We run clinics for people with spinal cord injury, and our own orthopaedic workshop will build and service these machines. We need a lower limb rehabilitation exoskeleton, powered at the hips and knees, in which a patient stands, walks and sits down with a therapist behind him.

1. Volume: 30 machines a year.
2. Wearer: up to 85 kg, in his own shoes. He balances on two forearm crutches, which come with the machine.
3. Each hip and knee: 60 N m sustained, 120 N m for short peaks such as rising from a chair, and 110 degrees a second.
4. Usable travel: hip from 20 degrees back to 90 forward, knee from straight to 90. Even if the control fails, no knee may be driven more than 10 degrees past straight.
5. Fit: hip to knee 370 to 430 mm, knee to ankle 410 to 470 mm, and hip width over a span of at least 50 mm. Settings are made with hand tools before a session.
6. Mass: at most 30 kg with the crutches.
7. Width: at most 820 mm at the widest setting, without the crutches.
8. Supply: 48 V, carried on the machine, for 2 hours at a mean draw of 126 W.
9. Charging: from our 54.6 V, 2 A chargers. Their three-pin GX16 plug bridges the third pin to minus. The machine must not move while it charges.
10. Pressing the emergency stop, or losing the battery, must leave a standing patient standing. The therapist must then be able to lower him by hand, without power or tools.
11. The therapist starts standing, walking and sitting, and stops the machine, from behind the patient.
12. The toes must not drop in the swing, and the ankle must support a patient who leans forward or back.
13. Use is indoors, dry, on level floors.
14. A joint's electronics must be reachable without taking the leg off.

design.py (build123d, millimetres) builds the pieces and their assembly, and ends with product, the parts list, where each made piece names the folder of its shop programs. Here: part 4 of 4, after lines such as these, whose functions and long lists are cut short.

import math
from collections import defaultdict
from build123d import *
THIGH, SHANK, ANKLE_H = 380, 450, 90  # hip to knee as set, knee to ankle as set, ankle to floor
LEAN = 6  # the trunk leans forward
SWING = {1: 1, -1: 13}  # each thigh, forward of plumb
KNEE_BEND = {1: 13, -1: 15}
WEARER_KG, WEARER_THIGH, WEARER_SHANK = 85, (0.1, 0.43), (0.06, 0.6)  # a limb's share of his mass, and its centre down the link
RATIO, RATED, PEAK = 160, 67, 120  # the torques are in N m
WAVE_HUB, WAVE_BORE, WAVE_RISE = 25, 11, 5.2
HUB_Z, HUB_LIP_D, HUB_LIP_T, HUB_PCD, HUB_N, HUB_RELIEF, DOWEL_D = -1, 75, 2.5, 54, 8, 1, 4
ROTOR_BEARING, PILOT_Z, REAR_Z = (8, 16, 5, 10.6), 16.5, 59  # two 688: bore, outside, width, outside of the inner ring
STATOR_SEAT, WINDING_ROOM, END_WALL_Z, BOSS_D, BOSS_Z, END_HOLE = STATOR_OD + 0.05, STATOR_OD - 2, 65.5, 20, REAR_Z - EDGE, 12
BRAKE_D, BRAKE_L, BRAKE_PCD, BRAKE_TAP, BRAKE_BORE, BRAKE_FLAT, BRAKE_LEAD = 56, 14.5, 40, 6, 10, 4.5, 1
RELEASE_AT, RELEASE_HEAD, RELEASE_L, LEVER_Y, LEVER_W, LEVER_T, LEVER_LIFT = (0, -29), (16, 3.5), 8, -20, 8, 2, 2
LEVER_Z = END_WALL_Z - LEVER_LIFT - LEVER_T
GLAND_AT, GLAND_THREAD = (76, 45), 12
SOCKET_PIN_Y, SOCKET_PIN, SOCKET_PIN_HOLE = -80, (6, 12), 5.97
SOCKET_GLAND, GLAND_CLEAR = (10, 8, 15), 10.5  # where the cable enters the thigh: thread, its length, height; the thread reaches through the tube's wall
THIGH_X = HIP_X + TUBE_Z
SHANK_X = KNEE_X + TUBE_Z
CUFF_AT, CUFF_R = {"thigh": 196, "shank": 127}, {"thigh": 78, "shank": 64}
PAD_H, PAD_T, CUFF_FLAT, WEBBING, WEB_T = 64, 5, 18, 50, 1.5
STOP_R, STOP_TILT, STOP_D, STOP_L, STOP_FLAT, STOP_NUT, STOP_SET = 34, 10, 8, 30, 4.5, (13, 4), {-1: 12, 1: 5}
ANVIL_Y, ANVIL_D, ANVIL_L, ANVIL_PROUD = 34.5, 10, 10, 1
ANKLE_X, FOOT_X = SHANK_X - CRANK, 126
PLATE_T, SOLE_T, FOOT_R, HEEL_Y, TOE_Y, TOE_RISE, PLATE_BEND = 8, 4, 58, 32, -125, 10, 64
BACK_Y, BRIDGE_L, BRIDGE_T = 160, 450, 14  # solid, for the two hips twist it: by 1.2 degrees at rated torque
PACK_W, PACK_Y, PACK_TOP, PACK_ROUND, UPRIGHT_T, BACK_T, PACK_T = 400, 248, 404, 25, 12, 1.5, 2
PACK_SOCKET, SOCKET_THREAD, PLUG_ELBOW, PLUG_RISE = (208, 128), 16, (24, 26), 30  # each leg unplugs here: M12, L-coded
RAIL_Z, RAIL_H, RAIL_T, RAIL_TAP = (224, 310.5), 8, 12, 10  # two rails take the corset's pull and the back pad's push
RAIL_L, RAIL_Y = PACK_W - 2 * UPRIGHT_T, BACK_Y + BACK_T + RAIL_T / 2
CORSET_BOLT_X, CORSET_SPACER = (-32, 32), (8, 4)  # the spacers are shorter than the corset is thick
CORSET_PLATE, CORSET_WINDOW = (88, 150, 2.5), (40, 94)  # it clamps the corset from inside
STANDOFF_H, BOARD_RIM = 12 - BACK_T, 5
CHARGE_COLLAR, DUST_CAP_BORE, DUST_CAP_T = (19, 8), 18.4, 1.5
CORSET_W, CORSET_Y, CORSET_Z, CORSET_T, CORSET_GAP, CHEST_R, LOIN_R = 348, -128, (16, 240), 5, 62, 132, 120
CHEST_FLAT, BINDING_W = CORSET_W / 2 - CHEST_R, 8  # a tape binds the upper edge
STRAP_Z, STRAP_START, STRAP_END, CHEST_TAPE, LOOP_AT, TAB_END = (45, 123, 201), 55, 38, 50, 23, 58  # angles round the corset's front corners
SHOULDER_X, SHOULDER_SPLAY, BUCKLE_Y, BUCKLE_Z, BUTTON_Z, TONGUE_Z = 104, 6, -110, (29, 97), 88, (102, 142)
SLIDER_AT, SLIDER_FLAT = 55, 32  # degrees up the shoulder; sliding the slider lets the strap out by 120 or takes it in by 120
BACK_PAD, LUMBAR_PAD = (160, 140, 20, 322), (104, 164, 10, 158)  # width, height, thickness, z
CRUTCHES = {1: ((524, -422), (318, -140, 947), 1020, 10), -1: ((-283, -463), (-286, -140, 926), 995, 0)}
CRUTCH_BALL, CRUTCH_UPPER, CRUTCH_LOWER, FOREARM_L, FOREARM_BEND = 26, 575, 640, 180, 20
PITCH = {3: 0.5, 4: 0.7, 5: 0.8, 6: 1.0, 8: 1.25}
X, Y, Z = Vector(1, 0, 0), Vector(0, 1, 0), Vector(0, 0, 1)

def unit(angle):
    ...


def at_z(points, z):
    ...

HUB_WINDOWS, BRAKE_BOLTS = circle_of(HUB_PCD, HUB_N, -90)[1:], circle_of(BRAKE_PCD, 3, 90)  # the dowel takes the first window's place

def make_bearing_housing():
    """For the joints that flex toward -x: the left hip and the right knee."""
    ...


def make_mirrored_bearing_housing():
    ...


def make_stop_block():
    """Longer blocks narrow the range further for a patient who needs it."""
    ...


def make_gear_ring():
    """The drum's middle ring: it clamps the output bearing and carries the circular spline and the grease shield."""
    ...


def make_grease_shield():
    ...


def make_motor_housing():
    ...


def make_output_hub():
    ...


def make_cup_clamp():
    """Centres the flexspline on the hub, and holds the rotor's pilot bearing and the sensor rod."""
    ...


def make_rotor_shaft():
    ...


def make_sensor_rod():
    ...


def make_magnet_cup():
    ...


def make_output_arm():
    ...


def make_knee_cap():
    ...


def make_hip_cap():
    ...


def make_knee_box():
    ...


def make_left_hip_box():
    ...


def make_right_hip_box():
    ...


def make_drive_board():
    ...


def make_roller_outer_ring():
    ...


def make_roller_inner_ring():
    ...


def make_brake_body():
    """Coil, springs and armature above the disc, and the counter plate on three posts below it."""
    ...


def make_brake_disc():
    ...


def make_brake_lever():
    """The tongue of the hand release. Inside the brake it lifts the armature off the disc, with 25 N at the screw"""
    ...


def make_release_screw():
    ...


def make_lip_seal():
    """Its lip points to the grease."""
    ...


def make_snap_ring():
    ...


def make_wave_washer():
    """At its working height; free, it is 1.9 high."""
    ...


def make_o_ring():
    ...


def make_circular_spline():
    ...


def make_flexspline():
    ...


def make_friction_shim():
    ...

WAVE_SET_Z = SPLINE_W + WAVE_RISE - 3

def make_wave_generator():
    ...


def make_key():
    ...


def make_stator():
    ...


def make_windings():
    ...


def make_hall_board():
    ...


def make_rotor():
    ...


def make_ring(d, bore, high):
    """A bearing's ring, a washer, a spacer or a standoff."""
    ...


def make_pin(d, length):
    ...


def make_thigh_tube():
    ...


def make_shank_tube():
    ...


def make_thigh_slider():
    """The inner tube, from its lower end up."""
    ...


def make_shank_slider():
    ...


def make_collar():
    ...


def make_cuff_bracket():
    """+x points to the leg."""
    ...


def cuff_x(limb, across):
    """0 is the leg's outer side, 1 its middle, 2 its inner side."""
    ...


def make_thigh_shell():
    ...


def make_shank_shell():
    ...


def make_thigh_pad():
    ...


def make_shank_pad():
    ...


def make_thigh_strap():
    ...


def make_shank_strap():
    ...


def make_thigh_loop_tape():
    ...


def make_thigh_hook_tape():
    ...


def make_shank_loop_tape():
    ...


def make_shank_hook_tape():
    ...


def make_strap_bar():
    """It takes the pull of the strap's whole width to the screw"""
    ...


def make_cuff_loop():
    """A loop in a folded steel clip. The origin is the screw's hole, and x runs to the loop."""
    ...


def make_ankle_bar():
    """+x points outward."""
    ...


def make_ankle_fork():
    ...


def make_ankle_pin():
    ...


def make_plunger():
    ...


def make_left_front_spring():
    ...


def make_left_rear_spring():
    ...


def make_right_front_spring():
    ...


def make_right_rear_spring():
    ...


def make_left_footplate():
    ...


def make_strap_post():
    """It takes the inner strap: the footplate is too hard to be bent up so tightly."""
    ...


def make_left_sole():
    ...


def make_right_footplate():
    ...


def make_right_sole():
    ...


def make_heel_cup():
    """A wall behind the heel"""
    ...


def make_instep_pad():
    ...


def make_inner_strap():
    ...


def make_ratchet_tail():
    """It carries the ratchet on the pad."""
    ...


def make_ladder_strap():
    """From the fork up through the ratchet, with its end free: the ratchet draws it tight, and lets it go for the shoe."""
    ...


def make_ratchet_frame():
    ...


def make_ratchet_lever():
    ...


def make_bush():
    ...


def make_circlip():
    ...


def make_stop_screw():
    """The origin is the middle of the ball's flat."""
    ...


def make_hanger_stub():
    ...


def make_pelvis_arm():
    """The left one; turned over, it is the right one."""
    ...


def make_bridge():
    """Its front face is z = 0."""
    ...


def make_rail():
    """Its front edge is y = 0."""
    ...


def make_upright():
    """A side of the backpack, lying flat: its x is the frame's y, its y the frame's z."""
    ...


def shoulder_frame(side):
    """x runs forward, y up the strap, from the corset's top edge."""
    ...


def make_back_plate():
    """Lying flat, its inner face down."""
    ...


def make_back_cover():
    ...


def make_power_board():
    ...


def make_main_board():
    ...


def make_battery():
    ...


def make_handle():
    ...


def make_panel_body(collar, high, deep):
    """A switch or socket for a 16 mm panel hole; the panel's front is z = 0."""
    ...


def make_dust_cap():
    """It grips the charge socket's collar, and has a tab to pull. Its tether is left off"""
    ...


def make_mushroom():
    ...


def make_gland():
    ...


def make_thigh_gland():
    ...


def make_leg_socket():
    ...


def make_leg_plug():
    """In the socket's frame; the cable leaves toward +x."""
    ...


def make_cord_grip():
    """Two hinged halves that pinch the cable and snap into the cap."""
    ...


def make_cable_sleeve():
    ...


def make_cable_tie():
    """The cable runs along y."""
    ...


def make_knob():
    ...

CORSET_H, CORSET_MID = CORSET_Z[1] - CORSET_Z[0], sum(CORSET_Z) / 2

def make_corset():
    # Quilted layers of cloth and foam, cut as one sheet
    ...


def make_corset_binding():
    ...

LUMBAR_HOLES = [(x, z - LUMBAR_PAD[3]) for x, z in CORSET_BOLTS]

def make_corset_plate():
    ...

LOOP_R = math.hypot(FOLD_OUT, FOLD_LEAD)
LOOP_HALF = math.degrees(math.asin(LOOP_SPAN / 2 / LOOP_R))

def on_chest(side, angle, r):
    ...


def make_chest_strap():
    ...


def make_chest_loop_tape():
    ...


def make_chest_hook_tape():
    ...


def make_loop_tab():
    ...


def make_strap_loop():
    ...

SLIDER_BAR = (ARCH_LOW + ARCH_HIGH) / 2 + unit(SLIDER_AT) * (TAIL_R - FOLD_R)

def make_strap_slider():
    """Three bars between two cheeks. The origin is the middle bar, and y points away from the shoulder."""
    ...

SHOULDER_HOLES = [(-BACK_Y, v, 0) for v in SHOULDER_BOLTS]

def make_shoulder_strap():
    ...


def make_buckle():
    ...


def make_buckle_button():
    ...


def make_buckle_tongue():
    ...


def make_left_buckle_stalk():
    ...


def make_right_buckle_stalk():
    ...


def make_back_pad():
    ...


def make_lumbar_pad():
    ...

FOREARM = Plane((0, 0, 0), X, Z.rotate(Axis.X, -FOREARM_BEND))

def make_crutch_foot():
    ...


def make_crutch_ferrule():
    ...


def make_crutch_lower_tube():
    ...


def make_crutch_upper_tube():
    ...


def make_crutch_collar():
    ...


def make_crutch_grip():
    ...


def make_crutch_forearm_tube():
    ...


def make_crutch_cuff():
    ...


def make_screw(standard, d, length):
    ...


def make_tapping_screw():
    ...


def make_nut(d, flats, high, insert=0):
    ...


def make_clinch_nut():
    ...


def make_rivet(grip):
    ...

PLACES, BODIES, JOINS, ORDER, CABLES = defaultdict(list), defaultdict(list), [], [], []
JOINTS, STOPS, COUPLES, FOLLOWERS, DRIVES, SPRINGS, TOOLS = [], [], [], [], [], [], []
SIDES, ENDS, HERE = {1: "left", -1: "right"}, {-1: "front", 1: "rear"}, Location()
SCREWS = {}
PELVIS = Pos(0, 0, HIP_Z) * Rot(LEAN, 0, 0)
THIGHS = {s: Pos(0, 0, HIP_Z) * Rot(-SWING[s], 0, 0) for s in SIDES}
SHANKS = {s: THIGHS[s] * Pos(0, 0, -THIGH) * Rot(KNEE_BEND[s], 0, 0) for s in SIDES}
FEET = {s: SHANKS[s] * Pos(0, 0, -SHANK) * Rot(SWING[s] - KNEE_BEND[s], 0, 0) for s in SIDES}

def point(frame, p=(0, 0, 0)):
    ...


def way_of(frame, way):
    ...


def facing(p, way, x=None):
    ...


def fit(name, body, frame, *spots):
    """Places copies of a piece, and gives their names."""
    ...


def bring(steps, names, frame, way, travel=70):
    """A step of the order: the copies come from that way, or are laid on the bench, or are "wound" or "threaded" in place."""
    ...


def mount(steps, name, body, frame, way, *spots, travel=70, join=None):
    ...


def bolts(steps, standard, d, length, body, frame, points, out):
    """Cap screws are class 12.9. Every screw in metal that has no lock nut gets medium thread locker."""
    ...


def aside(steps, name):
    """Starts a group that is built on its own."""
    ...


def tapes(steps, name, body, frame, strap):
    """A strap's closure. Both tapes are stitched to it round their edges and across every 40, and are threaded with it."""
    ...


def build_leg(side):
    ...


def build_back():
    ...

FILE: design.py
def build_harness(plate):
    waist = PELVIS * Pos(0, 0, CORSET_MID)
    mount(ORDER, "Back pad", "pelvis", PELVIS, -Y, facing((0, BACK_Y, BACK_PAD[3]), -Y, X), join=(plate, "glue"))
    group = aside(ORDER, "corset set")
    corset = mount(group, "Corset", "pelvis", waist, None)
    for side in SIDES:
        mount(group, "Corset binding", "pelvis", PELVIS, "wound", Pos(0, 0, CORSET_Z[1] - BINDING_W / 2) * Rot(0, 90 - 90 * side, 0), join=(corset, "sew"))
    for z in STRAP_Z:
        level = PELVIS * Pos(0, 0, z)
        middle = on_chest(-1, LOOP_AT, LOOP_R * math.cos(math.radians(LOOP_HALF)))
        tab = mount(group, "Loop tab", "pelvis", level, -Y - X, join=(corset, "sew"))
        mount(group, "Strap loop", "pelvis", level, "threaded", facing(middle, unit(-LOOP_AT - 90), unit(-LOOP_AT)), join=(tab, "linked"))
        tapes(group, "Chest", "pelvis", level, mount(group, "Chest strap", "pelvis", level, "threaded", join=(corset, "sew")))
    for side, hand in SIDES.items():
        buckle = PELVIS * shoulder_frame(side).location * Pos(-BUCKLE_Y, 0, 0)
        stalk = fit(f"{hand.title()} buckle stalk", "pelvis", PELVIS)
        bring(group, stalk + fit("Buckle", "pelvis", buckle) + fit("Buckle button", "pelvis", buckle) + fit("Buckle tongue", "pelvis", buckle), PELVIS, Z)
        JOINS.append([stalk[0], corset, "sew"])
    bring(ORDER, ["@corset set"], PELVIS, -Y, 320)
    inside = PELVIS * facing((0, BACK_Y - CORSET_SPACER[1], LUMBAR_PAD[3]), -Y, X)
    mount(ORDER, "Corset spacer", "pelvis", inside, Z, *[facing(p, -Z) for p in at_z(LUMBAR_HOLES, 0)], travel=30)
    clamp = mount(ORDER, "Corset plate", "pelvis", inside, Z, travel=30)
    bolts(ORDER, "ISO7380", 4, 16, "pelvis", inside, at_z(LUMBAR_HOLES, CORSET_PLATE[2]), Z)
    mount(ORDER, "Lumbar pad", "pelvis", inside, Z, Pos(0, 0, CORSET_PLATE[2]), travel=30, join=(clamp, "glue"))
    for side in SIDES:
        frame, seats = PELVIS * shoulder_frame(side).location, [Vector(p) + X * WEB_T for p in SHOULDER_HOLES]
        strap = mount(ORDER, "Shoulder strap", "pelvis", frame, "threaded")
        mount(ORDER, "Strap slider", "pelvis", frame, None, Pos(SLIDER_BAR) * Rot(0, 0, SLIDER_AT - 90), join=(strap, "sew"))
        ORDER[-1]["along"] = strap
        mount(ORDER, "Wide washer M4", "pelvis", frame, X, *[facing(p, X) for p in seats], travel=30)
        bolts(ORDER, "ISO7380", 4, 8, "pelvis", frame, [p + X for p in seats], X)


def stand_crutch(side):
    (x, y), aim, length, turn = CRUTCHES[side]
    ball = Vector(x, y, CRUTCH_BALL)
    shaft = (Vector(aim) - ball).normalized()
    low = facing(ball, shaft, Y.cross(shaft))
    top = low * Pos(0, 0, length - CRUTCH_BALL) * Rot(0, 0, turn)
    body = f"{SIDES[side]} crutch"
    JOINTS.append({"name": body, "type": "slide", "on": "pelvis", "moves": body, "at": [x, y, 0], "axis": [side, 0, 0], "range": [0, 200], "loose": True, "holds_by": "hand"})
    names = [fit(f"Crutch {name}", body, frame)[0] for name, frame in (("foot", Pos(x, y, 0)), ("ferrule", low), ("lower tube", low), ("upper tube", top), ("collar", top), ("grip", top),
                                                                           ("forearm tube", top * FOREARM.location), ("cuff", top * FOREARM.location))]
    return bring(ORDER, names, HERE, X * side, 200)


BACK_PLATE = build_back()
for leg_side in SIDES:
    build_leg(leg_side)
build_harness(BACK_PLATE)
CRUTCH_COPIES = stand_crutch(1) + stand_crutch(-1)


def placed(name, piece):
    return [place * piece for place in PLACES[name]]


def made(name, material, finish):
    return {name: {"folder": name.lower().replace(" ", "_"), "material": material, "finish": finish}}


def sold(what, *parts):
    """The pieces of one bought unit: name, material, finish, grams and, if it has them, threads."""
    return {name: {"bought": what, "material": material, "finish": finish, "grams": grams, **({"threads": threads} if threads else {})} for name, material, finish, grams, *threads in parts}


def thread(male, d, pitch, start, end):
    return {"male": male, "d": d, "pitch": pitch, "from": list(start), "to": list(end)}


def pose(hip_left, knee_left, hip_right, knee_right, seconds):
    move = {}
    for side, hip, knee in ((1, hip_left, knee_left), (-1, hip_right, knee_right)):
        hand, tilt = SIDES[side], KNEE_BEND[side] - SWING[side]
        move |= {f"{hand} hip": hip - SWING[side] - LEAN, f"{hand} knee": knee - KNEE_BEND[side], f"{hand} ankle": max(-STOP_SET[1], min(STOP_SET[-1], knee - hip + LEAN)) - tilt}
    return {"move": move, "seconds": seconds}


if __name__ == "__main__":
    assembly = Compound(children=[
        *placed("Bridge", make_bridge()),  # Bridge
        *placed("Upright", make_upright()),  # Upright
        *placed("Rail", make_rail()),  # Rail
        *placed("Back plate", make_back_plate()),  # Back plate
        *placed("Clinch nut", make_clinch_nut()),  # Clinch nut
        *placed("Clinch stud", make_pin(4, 12)),  # Clinch stud
        *placed("Standoff", make_ring(4.2, 3, BACK_T + STANDOFF_H)),  # Standoff
        *placed("Power board", make_power_board()),  # Power board
        *placed("Main board", make_main_board()),  # Main board
        *placed("Battery", make_battery()),  # Battery
        *placed("Lock nut M4", make_nut(4, 7, 3.2, 1.8)),  # Lock nut M4
        *placed("Cable gland", make_gland()),  # Cable gland
        *placed("Thigh gland", make_thigh_gland()),  # Thigh gland
        *placed("Leg socket", make_leg_socket()),  # Leg socket
        *placed("Leg plug", make_leg_plug()),  # Leg plug
        *placed("Back cover", make_back_cover()),  # Back cover
        *placed("Stop button", make_panel_body(20, 5, 26)),  # Stop button
        *placed("Stop button head", make_mushroom()),  # Stop button head
        *placed("Panel nut", make_nut(16, 19, 3)),  # Panel nut
        *placed("Main switch", make_panel_body(18, 2, 26)),  # Main switch
        *placed("Charge socket", make_panel_body(*CHARGE_COLLAR, 26)),  # Charge socket
        *placed("Dust cap", make_dust_cap()),  # Dust cap
        *placed("Push button", make_panel_body(18, 1.5, 26)),  # Push button
        *placed("Handle", make_handle()),  # Handle
        *placed("Pelvis arm", make_pelvis_arm()),  # Pelvis arm
        *placed("Bearing housing", make_bearing_housing()),  # Bearing housing
        *placed("Mirrored bearing housing", make_mirrored_bearing_housing()),  # Mirrored bearing housing
        *placed("Stop block", make_stop_block()),  # Stop block
        *placed("Roller bearing outer ring", make_roller_outer_ring()),  # Roller bearing outer ring
        *placed("Roller bearing inner ring", make_roller_inner_ring()),  # Roller bearing inner ring
        *placed("Output hub", make_output_hub()),  # Output hub
        *placed("Gear ring", make_gear_ring()),  # Gear ring
        *placed("O-ring", make_o_ring()),  # O-ring
        *placed("Friction shim", make_friction_shim()),  # Friction shim
        *placed("Flexspline", make_flexspline()),  # Flexspline
        *placed("Cup clamp", make_cup_clamp()),  # Cup clamp
        *placed("Bearing 688 outer ring", make_ring(ROTOR_BEARING[1], ROTOR_BEARING[3] + 0.4, ROTOR_BEARING[2])),  # Bearing 688 outer ring
        *placed("Bearing 688 inner ring", make_ring(ROTOR_BEARING[3], ROTOR_BEARING[0], ROTOR_BEARING[2])),  # Bearing 688 inner ring
        *placed("Sensor rod", make_sensor_rod()),  # Sensor rod
        *placed("Circular spline", make_circular_spline()),  # Circular spline
        *placed("Rotor shaft", make_rotor_shaft()),  # Rotor shaft
        *placed("Motor rotor", make_rotor()),  # Motor rotor
        *placed("Grease shield", make_grease_shield()),  # Grease shield
        *placed("Lip seal", make_lip_seal()),  # Lip seal
        *placed("Snap ring", make_snap_ring()),  # Snap ring
        *placed("Key", make_key()),  # Key
        *placed("Wave generator", make_wave_generator()),  # Wave generator
        *placed("Motor housing", make_motor_housing()),  # Motor housing
        *placed("Wave washer", make_wave_washer()),  # Wave washer

        *placed("Brake body", make_brake_body()),  # Brake body
        *placed("Brake disc", make_brake_disc()),  # Brake disc
        *placed("Brake lever", make_brake_lever()),  # Brake lever
        *placed("Release screw", make_release_screw()),  # Release screw
        *placed("Motor stator", make_stator()),  # Motor stator
        *placed("Motor windings", make_windings()),  # Motor windings
        *placed("Motor Hall board", make_hall_board()),  # Motor Hall board
        *placed("Magnet cup", make_magnet_cup()),  # Magnet cup
        *placed("Sensor magnet", make_pin(6, 3)),  # Sensor magnet
        *placed("Output arm", make_output_arm()),  # Output arm
        *placed("Dowel", make_pin(DOWEL_D, 12)),  # Dowel
        *placed("Socket pin", make_pin(*SOCKET_PIN)),  # Socket pin
        *placed("Left hip box", make_left_hip_box()),  # Left hip box
        *placed("Gland nut", make_nut(12, 18, 6)),  # Gland nut
        *placed("Hanger stub", make_hanger_stub()),  # Hanger stub
        *placed("Drive board", make_drive_board()),  # Drive board
        *placed("Hip cap", make_hip_cap()),  # Hip cap
        *placed("Cord grip", make_cord_grip()),  # Cord grip
        *placed("Tapping screw", make_tapping_screw()),  # Tapping screw
        *placed("Thigh tube", make_thigh_tube()),  # Thigh tube
        *placed("Cable sleeve", make_cable_sleeve()),  # Cable sleeve
        *placed("Cuff bracket", make_cuff_bracket()),  # Cuff bracket
        *placed("Collar", make_collar()),  # Collar
        *placed("Knee box", make_knee_box()),  # Knee box
        *placed("Thigh slider", make_thigh_slider()),  # Thigh slider
        *placed("Cable tie", make_cable_tie()),  # Cable tie
        *placed("Knee cap", make_knee_cap()),  # Knee cap
        *placed("Shank tube", make_shank_tube()),  # Shank tube
        *placed("Left footplate", make_left_footplate()),  # Left footplate
        *placed("Ankle fork", make_ankle_fork()),  # Ankle fork
        *placed("Plunger", make_plunger()),  # Plunger
        *placed("Strap post", make_strap_post()),  # Strap post
        *placed("Left sole", make_left_sole()),  # Left sole
        *placed("Heel cup", make_heel_cup()),  # Heel cup
        *placed("Left front spring", make_left_front_spring()),  # Left front spring
        *placed("Left rear spring", make_left_rear_spring()),  # Left rear spring
        *placed("Ankle bar", make_ankle_bar()),  # Ankle bar
        *placed("Ankle bush", make_bush()),  # Ankle bush
        *placed("Ankle pin", make_ankle_pin()),  # Ankle pin
        *placed("Circlip", make_circlip()),  # Circlip
        *placed("Anvil", make_pin(ANVIL_D, ANVIL_L)),  # Anvil
        *placed("Stop screw", make_stop_screw()),  # Stop screw
        *placed("Stop nut", make_nut(STOP_D, *STOP_NUT)),  # Stop nut
        *placed("Instep pad", make_instep_pad()),  # Instep pad
        *placed("Ratchet tail", make_ratchet_tail()),  # Ratchet tail
        *placed("Ladder strap", make_ladder_strap()),  # Ladder strap
        *placed("Ratchet frame", make_ratchet_frame()),  # Ratchet frame
        *placed("Ratchet lever", make_ratchet_lever()),  # Ratchet lever
        *placed("Inner strap", make_inner_strap()),  # Inner strap
        *placed("Rivet", make_rivet(6)),  # Rivet
        *placed("Shank slider", make_shank_slider()),  # Shank slider
        *placed("Lock nut M5", make_nut(5, 8, 4.7, 1.5)),  # Lock nut M5
        *placed("Shank shell", make_shank_shell()),  # Shank shell
        *placed("Shank pad", make_shank_pad()),  # Shank pad
        *placed("Shank strap", make_shank_strap()),  # Shank strap
        *placed("Thigh shell", make_thigh_shell()),  # Thigh shell
        *placed("Thigh pad", make_thigh_pad()),  # Thigh pad
        *placed("Thigh strap", make_thigh_strap()),  # Thigh strap
        *placed("Thigh loop tape", make_thigh_loop_tape()),  # Thigh loop tape
        *placed("Thigh hook tape", make_thigh_hook_tape()),  # Thigh hook tape
        *placed("Shank loop tape", make_shank_loop_tape()),  # Shank loop tape
        *placed("Shank hook tape", make_shank_hook_tape()),  # Shank hook tape
        *placed("Strap bar", make_strap_bar()),  # Strap bar
        *placed("Cuff loop", make_cuff_loop()),  # Cuff loop
        *placed("Washer M5", make_ring(10, 5.3, 1)),  # Washer M5
        *placed("Knob washer", make_ring(26, 6.4, 1.5)),  # Knob washer
        *placed("Draw knob", make_knob()),  # Draw knob
        *placed("Right hip box", make_right_hip_box()),  # Right hip box
        *placed("Right footplate", make_right_footplate()),  # Right footplate
        *placed("Right sole", make_right_sole()),  # Right sole
        *placed("Right front spring", make_right_front_spring()),  # Right front spring
        *placed("Right rear spring", make_right_rear_spring()),  # Right rear spring
        *placed("Back pad", make_back_pad()),  # Back pad
        *placed("Corset", make_corset()),  # Corset
        *placed("Lumbar pad", make_lumbar_pad()),  # Lumbar pad
        *placed("Loop tab", make_loop_tab()),  # Loop tab
        *placed("Strap loop", make_strap_loop()),  # Strap loop
        *placed("Chest strap", make_chest_strap()),  # Chest strap
        *placed("Chest loop tape", make_chest_loop_tape()),  # Chest loop tape
        *placed("Chest hook tape", make_chest_hook_tape()),  # Chest hook tape
        *placed("Corset binding", make_corset_binding()),  # Corset binding
        *placed("Left buckle stalk", make_left_buckle_stalk()),  # Left buckle stalk
        *placed("Buckle", make_buckle()),  # Buckle
        *placed("Buckle button", make_buckle_button()),  # Buckle button
        *placed("Buckle tongue", make_buckle_tongue()),  # Buckle tongue
        *placed("Right buckle stalk", make_right_buckle_stalk()),  # Right buckle stalk
        *placed("Corset spacer", make_ring(CORSET_SPACER[0], 4.3, CORSET_SPACER[1])),  # Corset spacer
        *placed("Corset plate", make_corset_plate()),  # Corset plate
        *placed("Shoulder strap", make_shoulder_strap()),  # Shoulder strap
        *placed("Strap slider", make_strap_slider()),  # Strap slider
        *placed("Wide washer M4", make_ring(12, 4.3, 1)),  # Wide washer M4
        *placed("Crutch foot", make_crutch_foot()),  # Crutch foot
        *placed("Crutch ferrule", make_crutch_ferrule()),  # Crutch ferrule
        *placed("Crutch lower tube", make_crutch_lower_tube()),  # Crutch lower tube
        *placed("Crutch upper tube", make_crutch_upper_tube()),  # Crutch upper tube
        *placed("Crutch collar", make_crutch_collar()),  # Crutch collar
        *placed("Crutch grip", make_crutch_grip()),  # Crutch grip
        *placed("Crutch forearm tube", make_crutch_forearm_tube()),  # Crutch forearm tube
        *placed("Crutch cuff", make_crutch_cuff()),  # Crutch cuff
        *placed("Cap screw M6x20", make_screw("ISO4762", 6, 20)),  # Cap screw M6x20
        *placed("Cap screw M6x25", make_screw("ISO4762", 6, 25)),  # Cap screw M6x25
        *placed("Button screw M4x20", make_screw("ISO7380", 4, 20)),  # Button screw M4x20
        *placed("Button screw M3x8", make_screw("ISO7380", 3, 8)),  # Button screw M3x8
        *placed("Button screw M4x10", make_screw("ISO7380", 4, 10)),  # Button screw M4x10
        *placed("Cap screw M5x20", make_screw("ISO4762", 5, 20)),  # Cap screw M5x20
        *placed("Cap screw M5x25", make_screw("ISO4762", 5, 25)),  # Cap screw M5x25
        *placed("Cap screw M4x16", make_screw("ISO4762", 4, 16)),  # Cap screw M4x16
        *placed("Set screw M4x6", make_screw("ISO4026", 4, 6)),  # Set screw M4x6
        *placed("Cap screw M4x45", make_screw("ISO4762", 4, 45)),  # Cap screw M4x45
        *placed("Cap screw M5x35", make_screw("ISO4762", 5, 35)),  # Cap screw M5x35
        *placed("Button screw M3x12", make_screw("ISO7380", 3, 12)),  # Button screw M3x12
        *placed("Countersunk screw M4x8", make_screw("ISO10642", 4, 8)),  # Countersunk screw M4x8
        *placed("Countersunk screw M5x14", make_screw("ISO10642", 5, 14)),  # Countersunk screw M5x14
        *placed("Countersunk screw M5x20", make_screw("ISO10642", 5, 20)),  # Countersunk screw M5x20
        *placed("Button screw M4x8", make_screw("ISO7380", 4, 8)),  # Button screw M4x8
        *placed("Button screw M5x10", make_screw("ISO7380", 5, 10)),  # Button screw M5x10
        *placed("Button screw M5x8", make_screw("ISO7380", 5, 8)),  # Button screw M5x8
        *placed("Button screw M5x30", make_screw("ISO7380", 5, 30)),  # Button screw M5x30
        *placed("Button screw M5x12", make_screw("ISO7380", 5, 12)),  # Button screw M5x12
        *placed("Button screw M5x16", make_screw("ISO7380", 5, 16)),  # Button screw M5x16
        *placed("Button screw M4x16", make_screw("ISO7380", 4, 16)),  # Button screw M4x16
    ])

    BLACK, STEEL, CLOTH, NAVY, PRINT = "#1e1f22 anodised", "blackened steel", "#1b1b1d fabric", "#15172a fabric", "#242528 plastic"
    HARD, SOFT, SHEET, ALLOY = "aluminium 7075-T6", "aluminium 6061-T6", "aluminium 5052-H32", "alloy steel 42CrMo4"
    pieces = {}
    for names, material, finish in (
        (["Bearing housing", "Mirrored bearing housing", "Stop block", "Gear ring", "Cup clamp", "Motor housing", "Output arm", "Thigh tube", "Shank tube", "Ankle fork", "Hanger stub", "Pelvis arm"], HARD, BLACK),
        (["Collar", "Cuff bracket", "Thigh shell", "Shank shell", "Strap bar", "Bridge", "Rail", "Corset plate", "Left footplate", "Right footplate", "Strap post"], HARD, BLACK),
        (["Upright", "Magnet cup", "Grease shield"], SOFT, BLACK),
        (["Back plate"], SHEET, BLACK),
        (["Output hub", "Rotor shaft", "Thigh slider", "Shank slider", "Ankle bar", "Ankle pin", "Plunger"], ALLOY, STEEL),
        (["Sensor rod"], "stainless steel 304", "stainless steel"),
        (["Left front spring", "Left rear spring", "Right front spring", "Right rear spring"], "spring steel", STEEL),
        (["Knee cap", "Hip cap", "Knee box", "Left hip box", "Right hip box", "Heel cup"], "PA12", PRINT),
        (["Instep pad"], "PA12", "#cfcdc4 plastic"),
        (["Back cover"], "ABS V0", PRINT),
        (["Left sole", "Right sole"], "rubber", "black rubber"),
        (["Thigh pad", "Shank pad", "Thigh strap", "Shank strap", "Chest strap", "Loop tab", "Shoulder strap", "Corset binding"], "fabric", CLOTH),
        (["Corset"], "fabric", NAVY),
        (["Back pad", "Lumbar pad"], "foam", CLOTH),
        (["Drive board", "Power board", "Main board"], "FR4", "green"),
    ):
        for name in names:
            pieces |= made(name, material, finish)
    pieces |= {name: {"bought": size, "finish": STEEL} for name, size in {**SCREWS, "Stop nut": "ISO4035 M8"}.items()}
    pieces |= {name: {"bought": size} for name, size in {
        "Dowel": "ISO2338 4x12", "O-ring": "ORING 96x2", "Sensor magnet": "MAGNET 6x3", "Tapping screw": "TAPPING 2.9x13", "Gland nut": "ISO4035 M12x1.5",
        "Bearing 688 outer ring": "BEARING 688", "Bearing 688 inner ring": "BEARING 688",
        "Washer M5": "ISO7089 M5", "Lock nut M5": "ISO7040 M5", "Lock nut M4": "ISO10511 M4", "Rivet": "RIVET 4x6",
        "Clinch nut": "CLINCH M4", "Clinch stud": "STUD M4x12", "Standoff": "STANDOFF M3x12"}.items()}
    PANEL_THREAD = thread(True, 16, 1, (0, 0, -0.5), (0, 0, -10))
    for unit_pieces in (
        sold("strain wave reducer, cup component set 25 with Oldham coupling, 160 to 1, 67 N m", ("Circular spline", "cast iron", "grey steel", 210), ("Flexspline", "alloy steel", "bright steel", 84),
             ("Wave generator", "bearing steel", "bright steel", 126, *[thread(False, 4, 0.7, way * (WAVE_BORE / 2) + Z * WAVE_SET_Z, way * (WAVE_HUB / 2) + Z * WAVE_SET_Z) for way in (X, -Y)])),
        sold("frameless torque motor 85 x 8, bore 58, 0.75 N m, 48 V, Hall sensors", ("Motor stator", "laminated silicon steel", "steel", 85), ("Motor windings", "copper, potted", "copper", 111),
             ("Motor rotor", "steel ring with neodymium magnets", "nickel", 69), ("Motor Hall board", "glass-epoxy board", "green", 3)),
        sold("crossed roller bearing 70 x 100 x 13, sealed on both sides, split outer ring, 27.7 kN", ("Roller bearing outer ring", "bearing steel", "ground steel", 200), ("Roller bearing inner ring", "bearing steel", "ground steel", 150)),
        sold("slim spring-applied disc brake 56 x 14.5 with hand release, 1.3 N m, 12 V 5 W", ("Brake body", "steel with a potted coil", "zinc steel", 180, *[thread(False, 3, 0.5, (*p, END_WALL_Z), (*p, END_WALL_Z - BRAKE_TAP)) for p in BRAKE_BOLTS]),
             ("Brake disc", "friction lining on a steel hub", "dark grey steel", 14), ("Brake lever", "steel C45", "zinc steel", 1.3, thread(False, 4, PITCH[4], (*RELEASE_AT, LEVER_Z), (*RELEASE_AT, LEVER_Z + LEVER_T)))),
        sold("knurled thumb screw M4 x 8, low, head 16 x 3.5, with a nylon locking patch", ("Release screw", "stainless steel 303", STEEL, 6, thread(True, 4, PITCH[4], (0, 0, 0), (0, 0, -RELEASE_L)))),
        sold("thin lip seal for a rotating shaft, 15 x 21 x 3, NBR", ("Lip seal", "rubber NBR", "black rubber", 1)),
        sold("round wire snap ring DIN 7993 A8, on a shaft 8, wire 0.8", ("Snap ring", "spring steel", STEEL, 0.09)),
        sold("hardened dowel pin 6 m6 x 12, steel, ISO 8734", ("Socket pin", "bearing steel 100Cr6", STEEL, 2.6)),
        sold("wave spring washer for a 16 mm bearing seat, 15.6 x 12.8 x 0.2, 20 N", ("Wave washer", "spring steel", STEEL, 0.1)),
        sold("parallel key DIN6885 A 4 x 4 x 10, steel C45", ("Key", "steel C45", "bright steel", 1.2)),
        sold("flanged composite bush 12 x 14 x 9, flange 20", ("Ankle bush", "mild steel strip with sintered bronze and PTFE lining", "tin-plated steel", 4)),
        sold("shaft circlip DIN 471 12 x 1, groove 11.5 x 1.1", ("Circlip", "spring steel", STEEL, 0.5)),
        sold("ball-ended thrust screw M8 x 30, headless, hardened flat ball that swivels 9 degrees, 9 kN", ("Stop screw", "alloy steel 12.9", STEEL, 9, thread(True, STOP_D, PITCH[STOP_D], (0, 0, 1), (0, 0, STOP_L)))),
        sold("cylindrical roller 10 x 10, DIN 5402, hardened to 60 HRC and ground", ("Anvil", "bearing steel 100Cr6", "ground steel", 6)),
        sold("nylon dome gland M12 x 1.5 with long thread, for a 7 mm cable", ("Cable gland", "pa6", "grey plastic", 4, thread(True, 12, 1.5, (0, 0, 0), (0, 0, -GLAND_THREAD)))),
        sold("strain relief bushing, hole 11.1 x 10, round cord 6", ("Cord grip", "pa6", "black plastic", 1.2)),
        sold("rubber sleeve grommet for an 8 mm hole, cable 6, neck 9.5", ("Cable sleeve", "rubber", "black rubber", 0.9)),
        sold("nylon tie, 2.5 wide, drawn tight round a 6 mm cable", ("Cable tie", "pa66", "black plastic", 0.3)),
        sold("nylon dome gland M10 x 1.5, for a 6 mm cable", ("Thigh gland", "pa6", "black plastic", 3, thread(True, SOCKET_GLAND[0], 1.5, (0, 0, 0), (0, 0, -SOCKET_GLAND[1])))),
        sold("panel socket M12, L-coded, 5 poles, 63 V 16 A, with leads", ("Leg socket", "zinc alloy", "nickel", 16, thread(True, SOCKET_THREAD, 1.5, (0, 0, 0), (0, 0, -UPRIGHT_T)), thread(False, 12, 1, (0, 0, 4), (0, 0, -5)))),
        sold("angled plug M12, L-coded, 5 poles, 63 V 16 A, moulded on its cable", ("Leg plug", "TPU over brass", "black plastic", 18, thread(True, 12, 1, (0, 0, 4), (0, 0, -4.5)))),
        sold("diamond-coated friction shim 40 x 20 x 0.1 for a size 25 cup", ("Friction shim", "spring steel", "nickel", 0.6)),
        sold("aluminium round spacer M4 x 4, plain, outside 8", ("Corset spacer", "aluminium", "aluminium", 0.4)),
        sold("knurled knob 20 mm with stud M6 x 12", ("Draw knob", "pa6 on a steel stud", "grey plastic", 10, thread(True, 6, 1, (0, 0, 0), (0, 0, -12)))),
        sold("penny washer M6, 26 x 1.5, zinc steel", ("Knob washer", "mild steel S235", STEEL, 6)),
        sold("large washer ISO7093 M4, 12 x 1, zinc steel", ("Wide washer M4", "mild steel S235", "zinc steel", 0.8)),
        sold("lithium battery pack 13S2P, 48 V 7 Ah, with protection board and thermistor", ("Battery", "ABS V0 case", "blue plastic", 1480)),
        sold("mushroom emergency stop for a 16 mm hole, 2 NC, 60 V 3 A", ("Stop button", "pa6", "yellow plastic", 10, PANEL_THREAD), ("Stop button head", "pa6", "red plastic", 6)),
        sold("latching push switch 16 mm, 60 V 3 A", ("Main switch", "stainless steel", "stainless steel", 14, PANEL_THREAD)),
        sold("panel push button 16 mm, momentary, flush, 60 V 3 A", ("Push button", "stainless steel", "stainless steel", 12, PANEL_THREAD)),
        sold("charge socket GX16, 3 pins, 125 V 7 A", ("Charge socket", "zinc alloy", "nickel", 13, PANEL_THREAD)),
        sold("rubber dust cap for a GX16 socket, on a tether", ("Dust cap", "rubber", "black rubber", 2)),
        sold("panel nut M16 x 1, 19 across flats", ("Panel nut", "brass", "nickel", 2.5, thread(False, 16, 1, (0, 0, 0), (0, 0, 3)))),
        sold("bridge handle 120 mm, PA6, for M5 screws", ("Handle", "PA6-GF30", "black plastic", 45)),
        sold("ratchet buckle with ladder strap, 22 mm", ("Ladder strap", "pa6", "black plastic", 8), ("Ratchet tail", "pa6", "black plastic", 5), ("Ratchet frame", "aluminium", BLACK, 12), ("Ratchet lever", "pa6", "dark grey plastic", 9)),
        sold("toothed tongue strap, 22 mm", ("Inner strap", "pa6", "black plastic", 10)),
        sold("welded rectangular loop for 50 mm webbing, stainless wire 3", ("Strap loop", "stainless steel 304", "polished steel", 9)),
        sold("welded loop for 50 mm webbing, stainless wire 4, on a screw-on clip", ("Cuff loop", "stainless steel 304", "polished steel", 23)),
        *[sold(f"sew-on hook and loop tape, nylon, 50 wide: {loop} of loop and {hook} of hook", (f"{name} loop tape", "fabric", "#111113 fabric", round(loop / 60, 1)), (f"{name} hook tape", "fabric", "#111113 fabric", round(hook / 60, 1)))
          for name, loop, hook in (("Thigh", 120, 120), ("Shank", 100, 100), ("Chest", 200, 130))],
        sold("three-bar slider for 45 mm webbing, acetal", ("Strap slider", "acetal", "black plastic", 4)),
        sold("seat belt buckle on a webbing stalk, with tongue", ("Buckle", "ABS over a steel frame", "#1c1c1e plastic", 95), ("Buckle button", "ABS", "#d8322a plastic", 4), ("Buckle tongue", "steel, overmoulded", "#141416 plastic", 50),
             ("Left buckle stalk", "fabric", CLOTH, 6), ("Right buckle stalk", "fabric", CLOTH, 6)),
        sold("forearm crutch, aluminium, adjustable, with a pivoting lobed foot", ("Crutch foot", "rubber", "#26272a rubber", 100), ("Crutch ferrule", "rubber", "#26272a rubber", 65), ("Crutch lower tube", "aluminium", "black paint", 130),
             ("Crutch upper tube", "aluminium", "satin aluminium", 155), ("Crutch collar", "PP", "#8d9399 plastic", 5), ("Crutch grip", "PP", "#7f858b plastic", 120), ("Crutch forearm tube", "aluminium", "satin aluminium", 35), ("Crutch cuff", "PP", "#8d9399 plastic", 55)),
    ):
        pieces |= unit_pieces
    for name in ("Wave washer", "Snap ring", "Circlip"):
        pieces[name]["flexible"] = True

    product = {
        "name": "Lower limb rehabilitation exoskeleton",
        "yearly": 30,
        "pieces": pieces,
        "bodies": dict(BODIES),
        "joins": JOINS,
        "joints": JOINTS,
        "stops": STOPS,
        "couples": COUPLES,
        "followers": FOLLOWERS,
        "drives": DRIVES,
        "springs": SPRINGS,
        "tools": TOOLS,
        # Rails: the pack gives 48 V (54.6 V full), 327 Wh, through the power board's 20 A fuse; the controller keeps the four drives' draw under that, and a leg's under 15 A.
        #   Drive rail, 48 V, 11.1 A a motor at peak: relay K1, a 15 A fuse a leg, leg socket, trunk cable (2 x 1.5 mm2), hip plug, knee cable (2 x 1 mm2), knee plug. All plugs bear 16 A.
        #   Safe rail, 48 V 0.7 A: a third core of those cables, beside the CAN pair. Each drive board makes its gate supply, its logic and its brake's 12 V from it alone; it also precharges the drive rail.
        #   Logic rail, 12 V 1 A: the power board's converter, behind the main switch; it feeds the main board (3.3 V) and K1's coil.
        # Each motor's three phases, its Hall sensors and its brake plug into the drive board in its own cap, which also reads the joint's magnet.
        # The stop button has two contacts. One, in series with a transistor that the main board must hold on, cuts the safe rail: no bridge can switch, and the brakes shut.
        #   The other drops K1, which by then carries no current. The main board reads both back. The pack's blown 20 A fuse, the main switch or a trip of the pack shuts the brakes too; each is then let off by hand. If only a leg's 15 A fuse blows, the safe rail stays live, and shutting that leg's brakes rests on the controller.
        # The brake chopper's resistor lies against a thermal fuse in its own lead. The main board reads the chopper's transistor, and drops K1 if it is on below 57 V or its fuse is open.
        # Three push buttons on the backpack go to the main board: the helper starts standing, walking and sitting with them. There is no fan.
        # The charge socket, 54.6 V 2 A, reaches the pack through the power board's 3 A fuse and blocking diode, so its pins are dead.
        #   The charger's plug bridges the third pin to minus: that holds the safe rail and K1 off whatever the main board does, and the main board reads it.
        "cables": CABLES,
        "order": ORDER,
        "balances": True,  # it walks, but only on a wearer, who keeps the balance with his crutches; empty, it hangs on a stand
        "beside": CRUTCH_COPIES,
        "show": [pose(32, 58, 6, 8, 0.8), pose(26, 8, -6, 10, 0.7), pose(8, 8, 30, 58, 0.9), pose(-6, 10, 26, 8, 0.7), pose(78, 85, 8, 8, 1.2), pose(7, 13, 19, 15, 1.2)],
        "carries": [{"on": ["Left footplate-1", "Right footplate-1"], "newtons": round(9.81 * WEARER_KG)}],  # the wearer stands on his own legs
        "spec": {"grams": 23300, "volts": 48, "watts": 126, "run_hours": 2, "loads": [  # at the drives' peak torque
            *[{"on": f"{limb.title()} shell-1", "newtons": round(1000 * PEAK / CUFF_AT[limb]), "way": way_of(link, Y), "at": point(link, (x - cuff_x(limb, 1), CUFF_FLAT + CUFF_R[limb], -CUFF_AT[limb]))}
              for limb, link, x in (("thigh", THIGHS[1], THIGH_X), ("shank", SHANKS[1], SHANK_X))],
            {"on": "Rail-1", "newtons": round(2000 * PEAK / RAIL_Z[0]), "way": way_of(PELVIS, -Y), "at": point(PELVIS, (0, RAIL_Y, RAIL_Z[0]))},
            {"on": "Left footplate-1", "newtons": 1050, "way": [0, 0, 1], "at": point(FEET[1], (FOOT_X, TOE_Y, SOLE_T - ANKLE_H))},  # wearer and machine on the ball of one foot
            *[{"joint": f"left {joint}", "newton_metres": PEAK} for joint in ("hip", "knee")]]},
    }
